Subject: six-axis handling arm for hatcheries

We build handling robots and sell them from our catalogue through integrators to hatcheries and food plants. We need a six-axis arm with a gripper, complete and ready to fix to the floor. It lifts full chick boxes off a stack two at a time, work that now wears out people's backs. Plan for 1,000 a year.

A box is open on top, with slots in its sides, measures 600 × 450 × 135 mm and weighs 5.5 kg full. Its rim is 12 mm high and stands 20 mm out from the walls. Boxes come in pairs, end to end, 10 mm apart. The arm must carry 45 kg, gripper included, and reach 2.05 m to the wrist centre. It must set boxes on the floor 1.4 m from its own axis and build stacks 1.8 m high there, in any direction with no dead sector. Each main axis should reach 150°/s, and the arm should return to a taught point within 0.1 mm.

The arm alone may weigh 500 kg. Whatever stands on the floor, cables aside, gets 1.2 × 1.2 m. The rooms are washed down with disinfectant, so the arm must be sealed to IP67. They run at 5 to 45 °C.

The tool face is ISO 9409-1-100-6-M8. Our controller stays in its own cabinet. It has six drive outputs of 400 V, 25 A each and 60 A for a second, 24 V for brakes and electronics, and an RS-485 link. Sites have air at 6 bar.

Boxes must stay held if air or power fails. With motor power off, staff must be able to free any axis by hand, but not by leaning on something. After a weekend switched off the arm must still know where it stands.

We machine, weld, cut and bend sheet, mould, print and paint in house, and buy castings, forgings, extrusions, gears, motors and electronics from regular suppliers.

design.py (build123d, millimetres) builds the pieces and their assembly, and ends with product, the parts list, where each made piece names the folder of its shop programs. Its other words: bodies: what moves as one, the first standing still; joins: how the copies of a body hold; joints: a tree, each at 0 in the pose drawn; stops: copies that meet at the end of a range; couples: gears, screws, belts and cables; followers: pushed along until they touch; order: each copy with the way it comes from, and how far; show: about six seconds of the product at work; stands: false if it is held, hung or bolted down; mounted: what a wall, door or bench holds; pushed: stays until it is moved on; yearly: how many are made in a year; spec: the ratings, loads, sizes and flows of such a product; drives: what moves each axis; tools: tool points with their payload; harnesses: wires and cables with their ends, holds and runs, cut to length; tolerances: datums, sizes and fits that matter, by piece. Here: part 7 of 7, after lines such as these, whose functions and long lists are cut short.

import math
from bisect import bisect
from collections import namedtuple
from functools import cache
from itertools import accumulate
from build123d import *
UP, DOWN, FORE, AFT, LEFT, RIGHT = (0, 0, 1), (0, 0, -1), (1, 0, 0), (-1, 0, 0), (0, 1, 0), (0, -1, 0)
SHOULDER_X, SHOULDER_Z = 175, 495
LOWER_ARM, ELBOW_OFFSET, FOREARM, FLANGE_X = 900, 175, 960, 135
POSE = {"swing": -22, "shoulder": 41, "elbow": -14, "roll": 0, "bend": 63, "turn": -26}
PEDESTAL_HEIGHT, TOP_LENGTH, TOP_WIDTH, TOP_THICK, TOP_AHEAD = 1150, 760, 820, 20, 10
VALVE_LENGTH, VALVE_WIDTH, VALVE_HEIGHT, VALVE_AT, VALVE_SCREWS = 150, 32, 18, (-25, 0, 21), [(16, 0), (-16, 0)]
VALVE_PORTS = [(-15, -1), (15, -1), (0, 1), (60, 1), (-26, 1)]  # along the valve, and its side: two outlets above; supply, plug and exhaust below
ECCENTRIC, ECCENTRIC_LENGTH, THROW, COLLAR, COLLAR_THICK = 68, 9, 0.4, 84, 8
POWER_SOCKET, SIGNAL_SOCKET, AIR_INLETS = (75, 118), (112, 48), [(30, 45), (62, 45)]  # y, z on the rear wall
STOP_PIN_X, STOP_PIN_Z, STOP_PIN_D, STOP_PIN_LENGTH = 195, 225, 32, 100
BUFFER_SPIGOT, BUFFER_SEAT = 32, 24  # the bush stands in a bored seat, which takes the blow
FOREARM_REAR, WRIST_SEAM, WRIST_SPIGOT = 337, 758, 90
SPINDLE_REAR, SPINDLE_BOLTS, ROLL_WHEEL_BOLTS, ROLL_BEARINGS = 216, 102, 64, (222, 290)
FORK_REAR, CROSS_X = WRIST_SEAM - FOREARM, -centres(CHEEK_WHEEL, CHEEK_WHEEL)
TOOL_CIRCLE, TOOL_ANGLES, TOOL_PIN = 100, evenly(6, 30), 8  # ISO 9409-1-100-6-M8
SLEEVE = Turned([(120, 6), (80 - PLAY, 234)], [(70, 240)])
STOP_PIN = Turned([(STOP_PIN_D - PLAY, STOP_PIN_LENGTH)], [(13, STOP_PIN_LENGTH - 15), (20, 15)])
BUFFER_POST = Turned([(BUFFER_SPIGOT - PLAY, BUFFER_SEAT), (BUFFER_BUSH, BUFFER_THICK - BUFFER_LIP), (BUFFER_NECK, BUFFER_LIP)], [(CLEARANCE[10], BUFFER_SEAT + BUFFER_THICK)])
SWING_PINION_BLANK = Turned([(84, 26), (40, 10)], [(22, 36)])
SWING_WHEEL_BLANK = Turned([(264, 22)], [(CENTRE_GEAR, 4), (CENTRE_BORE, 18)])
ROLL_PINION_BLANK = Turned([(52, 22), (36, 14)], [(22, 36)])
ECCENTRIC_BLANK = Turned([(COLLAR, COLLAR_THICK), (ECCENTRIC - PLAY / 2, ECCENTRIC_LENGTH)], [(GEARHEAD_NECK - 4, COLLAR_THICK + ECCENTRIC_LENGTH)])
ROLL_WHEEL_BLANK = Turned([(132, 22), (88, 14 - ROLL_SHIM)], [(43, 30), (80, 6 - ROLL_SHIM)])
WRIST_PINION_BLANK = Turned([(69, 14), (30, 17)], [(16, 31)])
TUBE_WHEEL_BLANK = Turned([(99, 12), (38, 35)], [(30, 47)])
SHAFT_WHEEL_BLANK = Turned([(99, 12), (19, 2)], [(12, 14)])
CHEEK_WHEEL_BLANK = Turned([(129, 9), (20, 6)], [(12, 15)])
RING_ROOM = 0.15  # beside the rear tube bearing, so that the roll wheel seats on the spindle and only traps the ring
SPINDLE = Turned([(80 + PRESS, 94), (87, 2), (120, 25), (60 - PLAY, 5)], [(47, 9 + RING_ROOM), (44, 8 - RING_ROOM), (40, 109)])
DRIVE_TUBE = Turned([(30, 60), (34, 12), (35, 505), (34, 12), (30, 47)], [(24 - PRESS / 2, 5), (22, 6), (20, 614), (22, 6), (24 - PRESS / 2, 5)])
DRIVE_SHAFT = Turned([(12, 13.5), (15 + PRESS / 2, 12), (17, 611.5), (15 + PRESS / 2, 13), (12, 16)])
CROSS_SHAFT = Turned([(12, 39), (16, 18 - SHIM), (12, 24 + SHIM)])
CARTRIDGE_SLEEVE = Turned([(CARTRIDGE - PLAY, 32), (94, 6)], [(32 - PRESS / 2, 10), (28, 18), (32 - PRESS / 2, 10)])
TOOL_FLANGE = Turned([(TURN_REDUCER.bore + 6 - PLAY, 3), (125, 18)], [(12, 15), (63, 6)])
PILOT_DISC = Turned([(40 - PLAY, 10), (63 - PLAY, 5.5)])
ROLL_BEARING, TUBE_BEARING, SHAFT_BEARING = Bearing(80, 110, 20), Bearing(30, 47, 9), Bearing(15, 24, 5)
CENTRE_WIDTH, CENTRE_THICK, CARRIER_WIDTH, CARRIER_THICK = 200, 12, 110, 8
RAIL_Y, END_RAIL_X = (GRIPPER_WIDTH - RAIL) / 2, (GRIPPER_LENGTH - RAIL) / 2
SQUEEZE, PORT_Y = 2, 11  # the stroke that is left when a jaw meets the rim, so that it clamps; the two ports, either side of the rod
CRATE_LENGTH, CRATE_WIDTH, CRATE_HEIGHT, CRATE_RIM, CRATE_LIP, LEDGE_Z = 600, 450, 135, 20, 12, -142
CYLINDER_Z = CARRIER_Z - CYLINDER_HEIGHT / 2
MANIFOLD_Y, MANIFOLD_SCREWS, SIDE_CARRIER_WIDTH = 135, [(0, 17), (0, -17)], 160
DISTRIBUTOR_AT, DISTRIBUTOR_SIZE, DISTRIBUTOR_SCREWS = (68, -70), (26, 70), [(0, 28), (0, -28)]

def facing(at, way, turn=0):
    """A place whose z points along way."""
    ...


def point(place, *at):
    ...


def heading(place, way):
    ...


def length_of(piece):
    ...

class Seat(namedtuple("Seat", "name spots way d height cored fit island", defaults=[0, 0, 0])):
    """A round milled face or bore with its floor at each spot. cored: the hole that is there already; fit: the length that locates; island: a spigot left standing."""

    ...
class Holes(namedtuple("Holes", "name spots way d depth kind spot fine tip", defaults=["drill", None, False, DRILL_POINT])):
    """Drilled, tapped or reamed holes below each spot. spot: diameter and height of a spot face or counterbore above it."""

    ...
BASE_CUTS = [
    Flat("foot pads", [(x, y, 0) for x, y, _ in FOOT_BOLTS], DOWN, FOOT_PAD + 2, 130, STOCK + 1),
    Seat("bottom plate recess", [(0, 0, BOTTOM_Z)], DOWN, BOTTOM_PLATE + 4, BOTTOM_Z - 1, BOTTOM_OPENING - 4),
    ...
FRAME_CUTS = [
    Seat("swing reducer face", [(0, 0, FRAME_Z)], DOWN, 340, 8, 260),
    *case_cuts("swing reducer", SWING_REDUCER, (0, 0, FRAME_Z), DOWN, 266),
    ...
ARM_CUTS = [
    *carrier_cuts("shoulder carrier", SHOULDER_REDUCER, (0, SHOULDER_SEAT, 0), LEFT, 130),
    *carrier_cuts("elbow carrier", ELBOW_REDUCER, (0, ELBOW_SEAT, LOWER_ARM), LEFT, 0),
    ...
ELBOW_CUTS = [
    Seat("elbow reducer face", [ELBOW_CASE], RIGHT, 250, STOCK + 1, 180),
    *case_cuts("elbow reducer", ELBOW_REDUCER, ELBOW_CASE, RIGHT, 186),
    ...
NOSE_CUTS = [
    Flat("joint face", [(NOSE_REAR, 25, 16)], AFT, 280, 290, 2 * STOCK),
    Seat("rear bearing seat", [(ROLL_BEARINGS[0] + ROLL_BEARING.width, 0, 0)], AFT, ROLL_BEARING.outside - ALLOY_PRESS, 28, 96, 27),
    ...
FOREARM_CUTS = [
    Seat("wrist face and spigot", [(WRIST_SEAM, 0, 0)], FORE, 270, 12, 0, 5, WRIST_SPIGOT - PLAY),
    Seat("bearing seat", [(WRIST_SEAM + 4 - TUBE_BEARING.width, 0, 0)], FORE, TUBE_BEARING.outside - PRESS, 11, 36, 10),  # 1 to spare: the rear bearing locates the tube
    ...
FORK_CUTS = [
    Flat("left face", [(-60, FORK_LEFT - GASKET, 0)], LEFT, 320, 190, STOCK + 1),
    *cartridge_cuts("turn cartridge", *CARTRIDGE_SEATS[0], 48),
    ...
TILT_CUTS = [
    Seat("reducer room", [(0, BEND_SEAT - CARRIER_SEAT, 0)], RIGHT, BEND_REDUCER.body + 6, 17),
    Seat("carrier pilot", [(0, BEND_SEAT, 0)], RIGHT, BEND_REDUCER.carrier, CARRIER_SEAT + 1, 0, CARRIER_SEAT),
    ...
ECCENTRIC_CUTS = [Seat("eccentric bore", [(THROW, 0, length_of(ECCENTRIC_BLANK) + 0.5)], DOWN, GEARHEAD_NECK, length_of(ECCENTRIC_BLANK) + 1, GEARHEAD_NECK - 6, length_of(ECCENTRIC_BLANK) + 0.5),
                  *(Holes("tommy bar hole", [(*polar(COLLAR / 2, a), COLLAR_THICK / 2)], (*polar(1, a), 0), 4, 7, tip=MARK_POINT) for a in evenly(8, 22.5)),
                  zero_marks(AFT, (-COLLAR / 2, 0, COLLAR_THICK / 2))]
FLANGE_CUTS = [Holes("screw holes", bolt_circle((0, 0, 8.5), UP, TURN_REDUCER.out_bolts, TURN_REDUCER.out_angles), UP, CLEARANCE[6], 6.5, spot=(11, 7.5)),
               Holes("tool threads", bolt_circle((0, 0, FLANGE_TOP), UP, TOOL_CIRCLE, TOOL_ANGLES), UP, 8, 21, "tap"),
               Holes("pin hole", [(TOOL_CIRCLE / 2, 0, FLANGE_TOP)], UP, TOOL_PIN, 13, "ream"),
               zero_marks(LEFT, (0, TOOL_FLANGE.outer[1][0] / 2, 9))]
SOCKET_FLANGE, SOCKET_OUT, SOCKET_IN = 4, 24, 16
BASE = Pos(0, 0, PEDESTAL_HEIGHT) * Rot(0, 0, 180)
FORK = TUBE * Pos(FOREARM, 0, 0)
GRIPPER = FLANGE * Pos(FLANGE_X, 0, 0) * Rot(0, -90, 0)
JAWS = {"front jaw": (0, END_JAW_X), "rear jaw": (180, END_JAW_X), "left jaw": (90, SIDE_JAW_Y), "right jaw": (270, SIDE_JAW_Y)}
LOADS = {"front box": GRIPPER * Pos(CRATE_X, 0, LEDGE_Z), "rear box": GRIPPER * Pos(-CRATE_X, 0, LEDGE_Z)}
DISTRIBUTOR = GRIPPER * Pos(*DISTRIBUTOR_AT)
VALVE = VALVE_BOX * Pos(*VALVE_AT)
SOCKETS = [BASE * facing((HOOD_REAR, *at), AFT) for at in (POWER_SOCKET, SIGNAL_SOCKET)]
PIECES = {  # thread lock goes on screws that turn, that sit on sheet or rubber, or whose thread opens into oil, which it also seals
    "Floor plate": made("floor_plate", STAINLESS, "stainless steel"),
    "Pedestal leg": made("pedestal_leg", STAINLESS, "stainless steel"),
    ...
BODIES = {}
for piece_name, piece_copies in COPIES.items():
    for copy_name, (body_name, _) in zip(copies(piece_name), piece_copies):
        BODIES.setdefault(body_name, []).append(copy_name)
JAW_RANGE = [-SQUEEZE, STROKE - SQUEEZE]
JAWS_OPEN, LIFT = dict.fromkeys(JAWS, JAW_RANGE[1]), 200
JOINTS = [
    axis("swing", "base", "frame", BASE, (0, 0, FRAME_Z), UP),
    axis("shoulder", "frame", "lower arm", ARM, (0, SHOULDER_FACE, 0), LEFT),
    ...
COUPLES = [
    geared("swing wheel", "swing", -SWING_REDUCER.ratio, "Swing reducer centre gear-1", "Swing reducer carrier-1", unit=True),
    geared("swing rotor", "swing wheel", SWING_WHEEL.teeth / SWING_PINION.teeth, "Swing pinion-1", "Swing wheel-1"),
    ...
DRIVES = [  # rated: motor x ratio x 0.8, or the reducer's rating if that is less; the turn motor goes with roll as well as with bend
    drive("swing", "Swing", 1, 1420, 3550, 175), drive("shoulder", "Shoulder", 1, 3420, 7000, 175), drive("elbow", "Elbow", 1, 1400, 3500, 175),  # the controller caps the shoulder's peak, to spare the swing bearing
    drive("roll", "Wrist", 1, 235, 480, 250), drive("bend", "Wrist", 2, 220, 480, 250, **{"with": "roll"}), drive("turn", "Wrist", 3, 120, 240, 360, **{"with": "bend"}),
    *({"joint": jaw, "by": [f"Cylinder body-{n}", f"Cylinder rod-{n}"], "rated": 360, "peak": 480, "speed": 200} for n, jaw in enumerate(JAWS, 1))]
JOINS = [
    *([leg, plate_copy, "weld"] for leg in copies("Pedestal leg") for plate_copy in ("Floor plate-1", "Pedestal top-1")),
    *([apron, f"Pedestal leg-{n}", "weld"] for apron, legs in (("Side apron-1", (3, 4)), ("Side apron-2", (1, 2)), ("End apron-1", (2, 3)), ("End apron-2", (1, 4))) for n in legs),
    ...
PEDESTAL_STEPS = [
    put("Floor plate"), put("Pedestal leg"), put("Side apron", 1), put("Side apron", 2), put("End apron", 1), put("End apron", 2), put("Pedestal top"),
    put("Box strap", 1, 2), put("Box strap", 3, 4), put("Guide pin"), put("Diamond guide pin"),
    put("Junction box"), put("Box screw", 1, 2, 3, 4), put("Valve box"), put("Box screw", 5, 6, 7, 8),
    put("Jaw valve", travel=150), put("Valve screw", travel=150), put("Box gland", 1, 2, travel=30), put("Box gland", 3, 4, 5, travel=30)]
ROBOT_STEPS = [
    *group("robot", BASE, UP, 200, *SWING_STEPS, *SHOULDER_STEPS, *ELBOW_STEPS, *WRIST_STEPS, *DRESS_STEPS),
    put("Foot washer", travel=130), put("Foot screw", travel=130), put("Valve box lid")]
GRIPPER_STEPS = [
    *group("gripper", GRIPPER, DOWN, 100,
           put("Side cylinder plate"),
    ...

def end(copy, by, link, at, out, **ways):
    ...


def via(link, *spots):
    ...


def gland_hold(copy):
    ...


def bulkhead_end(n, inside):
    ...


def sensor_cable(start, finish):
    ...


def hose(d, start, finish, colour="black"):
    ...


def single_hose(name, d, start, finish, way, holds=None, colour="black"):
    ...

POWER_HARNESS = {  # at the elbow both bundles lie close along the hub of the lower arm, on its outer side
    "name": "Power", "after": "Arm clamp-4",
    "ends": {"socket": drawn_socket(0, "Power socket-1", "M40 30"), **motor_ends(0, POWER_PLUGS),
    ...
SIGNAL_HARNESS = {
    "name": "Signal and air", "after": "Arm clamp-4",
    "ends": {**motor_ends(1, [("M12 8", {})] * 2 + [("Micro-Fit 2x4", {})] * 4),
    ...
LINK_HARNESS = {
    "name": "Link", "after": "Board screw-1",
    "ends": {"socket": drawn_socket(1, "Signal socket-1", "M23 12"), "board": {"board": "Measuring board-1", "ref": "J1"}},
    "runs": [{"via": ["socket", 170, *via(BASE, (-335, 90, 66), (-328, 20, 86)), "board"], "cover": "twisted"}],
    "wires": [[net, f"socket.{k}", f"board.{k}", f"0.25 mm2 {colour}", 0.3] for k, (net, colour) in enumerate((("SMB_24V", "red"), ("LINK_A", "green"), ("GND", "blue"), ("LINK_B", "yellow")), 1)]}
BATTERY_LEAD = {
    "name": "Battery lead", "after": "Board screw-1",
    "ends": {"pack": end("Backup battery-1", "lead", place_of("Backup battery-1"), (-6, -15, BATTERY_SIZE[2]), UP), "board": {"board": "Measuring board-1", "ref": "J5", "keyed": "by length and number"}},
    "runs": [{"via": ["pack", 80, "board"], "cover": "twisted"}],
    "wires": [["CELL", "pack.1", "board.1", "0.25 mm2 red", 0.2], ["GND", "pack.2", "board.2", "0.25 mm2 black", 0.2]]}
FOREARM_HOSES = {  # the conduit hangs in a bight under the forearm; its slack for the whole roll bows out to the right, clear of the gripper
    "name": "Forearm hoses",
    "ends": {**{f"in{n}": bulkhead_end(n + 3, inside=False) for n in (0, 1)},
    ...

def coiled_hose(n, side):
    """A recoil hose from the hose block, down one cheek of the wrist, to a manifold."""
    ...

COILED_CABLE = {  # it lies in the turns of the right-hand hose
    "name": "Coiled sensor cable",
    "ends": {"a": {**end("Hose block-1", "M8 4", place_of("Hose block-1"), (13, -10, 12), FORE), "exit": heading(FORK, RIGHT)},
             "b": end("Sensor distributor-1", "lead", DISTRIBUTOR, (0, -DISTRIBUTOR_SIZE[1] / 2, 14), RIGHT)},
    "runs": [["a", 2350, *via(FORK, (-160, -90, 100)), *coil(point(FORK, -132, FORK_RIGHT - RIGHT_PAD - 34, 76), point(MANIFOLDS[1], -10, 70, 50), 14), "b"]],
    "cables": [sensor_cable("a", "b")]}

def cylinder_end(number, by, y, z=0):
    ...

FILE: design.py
def jaw_hoses(n):
    """Manifold 1 feeds the port that shuts, on the left of each cylinder's rod, and manifold 2 the one that opens, on the right."""
    manifold, link, port = f"Air manifold-{n}", GRIPPER * Rot(0, 0, 180 * (n - 1)), (PORT_Y, -PORT_Y)[n - 1]
    for k, s in enumerate((1, -1)):
        number = (k + n - 1) % 2 + 1
        ties = {f"tie{x}": {"tie": f"Long rail-{n}", "at": point(link, s * x, RAIL_Y - 12, 2.2 - CENTRE_THICK), "along": heading(link, FORE)} for x in (190, 360)}
        yield single_hose(f"End jaw hose {n}{'ab'[k]}", 4, end(manifold, "fitting", link, (s * 15, MANIFOLD_Y + 7, 10), (s, 0, 0)), cylinder_end(number, "fitting", port),
                          [195, "tie190", 175, "tie360", 315 - s * port, *via(link, (s * 435, 140, -12), (s * 450, 45, -70 + port / 2))], ties)
        yield single_hose(f"Side jaw hose {n}{'ab'[k]}", 4, end(manifold, "fitting", link, (15, MANIFOLD_Y - 1 - 8 * k, 10), FORE), cylinder_end(number + 2, "fitting", port),
                          [(375, 440)[k] + s * port, *via(link, (105, 115 - 5 * k, 6), (135, 85 - 65 * k, -40), (85, 60 - 105 * k, -86), (14 - s * port, s * 82, CYLINDER_Z + port / 3))])


def sensor_lead(number, side, y, way):
    """From the distributor to the position sensor of a cylinder."""
    ties = {f"tie{x}": {"tie": "Long rail-2", "at": point(GRIPPER, side * x, -RAIL_Y - 12, 2.2 - CENTRE_THICK), "along": heading(GRIPPER, FORE)} for x in (220, 390) if number < 3}
    return {"name": f"Jaw sensor lead {number}", "holds": ties, "runs": [["a", *way, "b"]], "cables": [sensor_cable("a", "b")],
            "ends": {"a": {**end("Sensor distributor-1", "M8 4", DISTRIBUTOR, (DISTRIBUTOR_SIZE[0] / 2, y, 10), FORE), "keyed": "by length and number"}, "b": cylinder_end(number, "lead", 0, -16)}}


SENSOR_LEADS = [
    sensor_lead(1, 1, -21, [190, "tie220", 175, "tie390", 345, *via(GRIPPER, (450, -150, -5), (440, -50, -90))]),
    sensor_lead(2, -1, -7, [510, *via(GRIPPER, (150, -90, -15), (100, -110, -35), (-100, -120, -35), (-160, -200, 0)), "tie220", 175, "tie390", 345, *via(GRIPPER, (-450, -150, -5), (-440, -50, -90))]),
    sensor_lead(3, 1, 21, [375, *via(GRIPPER, (165, -30, -40), (100, 10, -100), (10, 70, -102))]),
    sensor_lead(4, 1, 7, [370, *via(GRIPPER, (175, -55, -40), (100, -45, -104), (10, -75, -104))])]


def valve_line(n, name, by, far, way, cable):
    """From a port of the valve through its gland in the box."""
    x, side = VALVE_PORTS[n - 1]
    port = {**end("Jaw valve-1", by, VALVE, (x, side * VALVE_WIDTH / 2, VALVE_HEIGHT / 2), (0, side, 0)), "fitted_in_place": True}
    return {"name": name, "after": "Foot screw-1", "ends": {"a": port, "b": far}, "holds": {"gland": gland_hold(f"Box gland-{n}")}, "runs": [["a", *way, "b"]], "cables": [cable]}


def to_cabinet(y, d):
    return {"by": "open", "at": point(BASE, -900, y, d / 2 + 1 - PEDESTAL_HEIGHT), "out": heading(BASE, (1, -1, 0))}


VALVE_LINES = [
    *(valve_line(n, f"Valve hose {n}", "fitting", bulkhead_end(n, inside=False), [145, "gland", 380, *via(BASE, (-450, 15 + 30 * n, -10))], hose(6, "a", "b")) for n in (1, 2)),
    valve_line(3, "Air supply hose", "fitting", to_cabinet(430, 6), [145, "gland", 970, *via(BASE, (-410, 130, -900), (-560, 190, -1120), (-760, 300, -1144))], hose(6, "a", "b")),
    valve_line(5, "Exhaust hose", "fitting", to_cabinet(270, 6), [145, "gland", 935, *via(BASE, (-410, 100, -900), (-560, 110, -1120), (-760, 150, -1144))], hose(6, "a", "b")),
    valve_line(4, "Valve cable", "M8 4", to_cabinet(460, 5.2), [115, "gland", 960, *via(BASE, (-410, 190, -900), (-560, 235, -1120), (-760, 335, -1144))],
               {"kind": "4x0.25 control cable", "d": 5.2, "from": "a", "to": "b", "amps": 0.05})]


def floor_cable(n, name, by, d, length, kind):
    """It goes on to the controller's cabinet."""
    y, z = (POWER_SOCKET, SIGNAL_SOCKET)[n]
    way = via(BASE, (-590 + 40 * n, y + 5, z - 15), (-690 + 70 * n, y + 30, -110), (-680 + 30 * n, y + 70, -700), (-740, 190 + 60 * n, -1080))
    return {"name": name, "ends": {"robot": end(("Power socket-1", "Signal socket-1")[n], by, SOCKETS[n], (0, 0, SOCKET_OUT), UP), "cabinet": to_cabinet(330 + 60 * n, d)},
            "runs": [["robot", length, *way, "cabinet"]], "cables": [{"kind": kind, "d": d, "from": "robot", "to": "cabinet"}]}


HARNESSES = [POWER_HARNESS, SIGNAL_HARNESS, LINK_HARNESS, BATTERY_LEAD, FOREARM_HOSES, coiled_hose(1, 1), coiled_hose(2, -1), COILED_CABLE,
             *jaw_hoses(1), *jaw_hoses(2), *SENSOR_LEADS, *VALVE_LINES,
             floor_cable(0, "Motor floor cable", "M40 30", 22, 1555, "ready-made grey motor cable"), floor_cable(1, "Signal floor cable", "M23 12", 9, 1470, "ready-made screened signal cable")]


# ---------------------------------------------------------------- the show
def tool_at(x, y, z):
    ahead, left, high = point(BASE.inverse(), *(FORK.position + Vector(x, y, z)))
    out, high, upper = math.hypot(ahead, left) - SHOULDER_X, high - SHOULDER_Z, math.hypot(FOREARM, ELBOW_OFFSET)
    span = math.hypot(out, high)
    shoulder = math.degrees(math.atan2(out, high) - math.acos((LOWER_ARM ** 2 + span ** 2 - upper ** 2) / (2 * LOWER_ARM * span)))
    elbow = 90 + math.degrees(math.atan2(ELBOW_OFFSET, FOREARM) - math.acos((LOWER_ARM ** 2 + upper ** 2 - span ** 2) / (2 * LOWER_ARM * upper)))
    swing = math.degrees(math.atan2(left, ahead)) - POSE["swing"]
    moves = {"swing": swing, "shoulder": shoulder - POSE["shoulder"], "elbow": elbow - POSE["elbow"], "roll": 0, "bend": 90 - shoulder - elbow - POSE["bend"], "turn": swing}
    return {joint: round(angle, 1) for joint, angle in moves.items()}


SET_DOWN = 5 - (GRIPPER.position.Z + LEDGE_Z + CRATE_LIP - CRATE_HEIGHT)
SHOW = [
    {"move": tool_at(0, 0, LIFT), "seconds": 0.7}, {"move": {**tool_at(150, -700, LIFT), "roll": 8}, "seconds": 0.9},
    {"move": tool_at(600, -1600, 0), "seconds": 1.0}, {"move": tool_at(800, -1700, SET_DOWN / 2), "seconds": 0.9},
    {"move": tool_at(800, -1700, SET_DOWN), "seconds": 1.0}, {"move": JAWS_OPEN, "seconds": 0.4},
    {"move": {**tool_at(800, -1700, SET_DOWN + LIFT), **dict.fromkeys(LOADS, LIFT)}, "seconds": 0.8}]


COAXIAL = {  # pairs of bores that centre a sun gear in its reducer, or carry axis 5
    "shoulder reducer spigot bore": 0.07, "shoulder motor spigot bore": 0.03, "elbow reducer spigot bore": 0.06, "elbow motor spigot bore": 0.03,
    "bend reducer bore": 0.05, "trunnion bore": 0.03, "carrier pilot": 0.03, "trunnion bearing seat": 0.03}


def position_band(cut):
    """Beside the coaxial pairs, 0.05; a wide seat 0.08, inside the backlash; the largest 0.15; and 0.3 for the end stops, which align nothing."""
    if cut.name in ("buffer seats", "stop pin socket"):
        return 0.3
    return COAXIAL.get(cut.name, 0.05 if cut.d < 110 else 0.08 if cut.d < 160 else 0.15)


def close_fits(cuts):
    """Every seat that locates and every reamed hole is held to H7, and in its position."""
    seats = [(cut, cut.fit / 2) for cut in cuts if isinstance(cut, Seat) and cut.fit and not cut.island]
    pins = [(cut, -cut.depth / 2) for cut in cuts if isinstance(cut, Holes) and cut.kind == "ream"]
    return {"general": "ISO 2768-mK",
            "features": [{"at": point(facing(spot, cut.way), 0, 0, z), "d": cut.d, "size": "H7", "position": position_band(cut)} for cut, z in seats + pins for spot in cut.spots]}


def turned_fits(piece, classes, cuts=(), tracks=()):
    """classes: by nominal diameter, the ISO 286 class that holds on the size as drawn; tracks: where a seal's lip runs, plunge ground."""
    fits = close_fits(cuts)
    for steps in piece:
        for (d, span), top in zip(steps, accumulate(span for _, span in steps)):
            if round(d) in classes:
                fits["features"].append({"at": (0, 0, top - span / 2), "d": d, "size": classes[round(d)], "ra": 0.4 if round(d) in tracks else 0.8})
    return fits


def shoulders(piece):
    return list(accumulate(span for _, span in piece.outer))


TOLERANCES = {piece: close_fits(cuts) for piece, cuts in (
    ("Base", BASE_CUTS), ("Turning frame", FRAME_CUTS), ("Lower arm", ARM_CUTS), ("Elbow housing", ELBOW_CUTS), ("Elbow nose", NOSE_CUTS),
    ("Forearm", FOREARM_CUTS), ("Wrist fork", FORK_CUTS), ("Tilting housing", TILT_CUTS))}
TOLERANCES |= {  # a pressed seat is drawn at the middle of its band, so that js5 there is m5 on the bearing's size, and JS6 is M6
    "Forearm spindle": turned_fits(SPINDLE, {80: "js5", 120: "h8", 60: "js7", 47: "H6", 44: "H8"}, tracks=[120]),
    "Drive tube": turned_fits(DRIVE_TUBE, {30: "h5", 34: "h8", 24: "JS6", 22: "H8"}, tracks=[34]),
    "Drive shaft": turned_fits(DRIVE_SHAFT, {12: "h6", 15: "js5"}, tracks=[15]),
    "Cross shaft": turned_fits(CROSS_SHAFT, {12: "h5"}),
    "Bearing cartridge": turned_fits(CARTRIDGE_SLEEVE, {70: "js6", 32: "JS6"}, tracks=[70]),
    "Eccentric bush": turned_fits(ECCENTRIC_BLANK, {ECCENTRIC: "js7"}, ECCENTRIC_CUTS),
    "Tool flange": turned_fits(TOOL_FLANGE, {30: "js8", 125: "h8", 63: "H7"}, FLANGE_CUTS),  # ISO 9409-1
    "Pilot disc": turned_fits(PILOT_DISC, {40: "js8", 63: "js8"}),
    "Cable sleeve": turned_fits(SLEEVE, {80: "js8"}),
    "Stop pin": turned_fits(STOP_PIN, {STOP_PIN_D: "js8"}),
    "Buffer bush": turned_fits(BUFFER_POST, {BUFFER_SPIGOT: "js8"}),
    **{piece: turned_fits(gear, {max(gear.bore)[0]: "H6"}) for piece, gear in (
        ("Swing pinion", SWING_PINION_BLANK), ("Swing wheel", SWING_WHEEL_BLANK), ("Roll pinion", ROLL_PINION_BLANK), ("Roll wheel", ROLL_WHEEL_BLANK),
        ("Wrist pinion", WRIST_PINION_BLANK), ("Tube wheel", TUBE_WHEEL_BLANK), ("Shaft wheel", SHAFT_WHEEL_BLANK), ("Cheek wheel", CHEEK_WHEEL_BLANK))}}
MITRE_CHAIN = {  # the faces between the elbow and the wrist's mitre gears are held to 0.1, well inside what the shims take up
    "Forearm": [(FOREARM_REAR, 0, 65), (WRIST_SEAM, 70, 0)], "Wrist fork": [(FORK_REAR, 70, 0)],
    "Forearm spindle": [(40, 0, FOREARM_REAR - SPINDLE_REAR)],
    "Drive tube": [(16, 0, z) for z in shoulders(DRIVE_TUBE)[::3]] + [(11.5, 0, z) for z in (SHAFT_BEARING.width, length_of(DRIVE_TUBE) - SHAFT_BEARING.width)],
    "Drive shaft": [(r, 0, z) for r, z in zip((7.8, 7.8, 6.5), shoulders(DRIVE_SHAFT)[1:])]}
for piece_name, face_spots in MITRE_CHAIN.items():
    TOLERANCES.setdefault(piece_name, close_fits([]))["features"] += [{"at": at, "place": 0.1} for at in face_spots]
TOLERANCES["Forearm spindle"]["datums"] = [(38, 0, 0), (SPINDLE.outer[0][0] / 2, 0, 50)]  # the roll wheel's seat, and the bearing journal
TOLERANCES["Forearm spindle"]["features"].append({"at": (23, 0, TUBE_BEARING.width + RING_ROOM), "place": 0.05})
PAYLOAD = 45  # kg
ARM_GRAMS, PEDESTAL_GRAMS, GRIPPER_GRAMS = 445000, 310000, 23000  # the pedestal with its boxes and the gripper with two chick boxes are estimates

product = {
    "name": "Six-axis hatchery handling robot arm",
    "yearly": 1000,
    "pieces": PIECES,
    "bodies": BODIES,
    "joins": JOINS,
    "joints": JOINTS,
    "stops": [{"joint": jaw, "at": end, "between": [f"Cylinder rod-{n}", f"Cylinder body-{n}"]} for n, jaw in enumerate(JAWS, 1) for end in JAW_RANGE],
    "couples": COUPLES,
    "followers": [{"joint": "stop lever", "between": ["Stop lever-1", "Stop pin-1"], "pushed": True}],
    "drives": DRIVES,
    "tools": [{"on": "Tool flange-1", "at": point(GRIPPER, 0, 0, 0), "payload_kg": PAYLOAD}],
    "harnesses": HARNESSES,
    "order": PEDESTAL_STEPS + ROBOT_STEPS + GRIPPER_STEPS,
    "show": SHOW,
    "tolerances": TOLERANCES,
    "stands": False,
    "mounted": ["Floor plate-1"],  # by eight M16 floor anchors
    "spec": {"grams": ARM_GRAMS + PEDESTAL_GRAMS + GRIPPER_GRAMS, "celsius": [5, 45], "mates": [["Tool flange-1", f"PCD {TOOL_CIRCLE}"]],
             "loads": [{"on": "Tool flange-1", "newtons": round(9.81 * PAYLOAD), "way": DOWN, "at": point(GRIPPER, 0, 0, 0)}],
             "ip": 67},
}
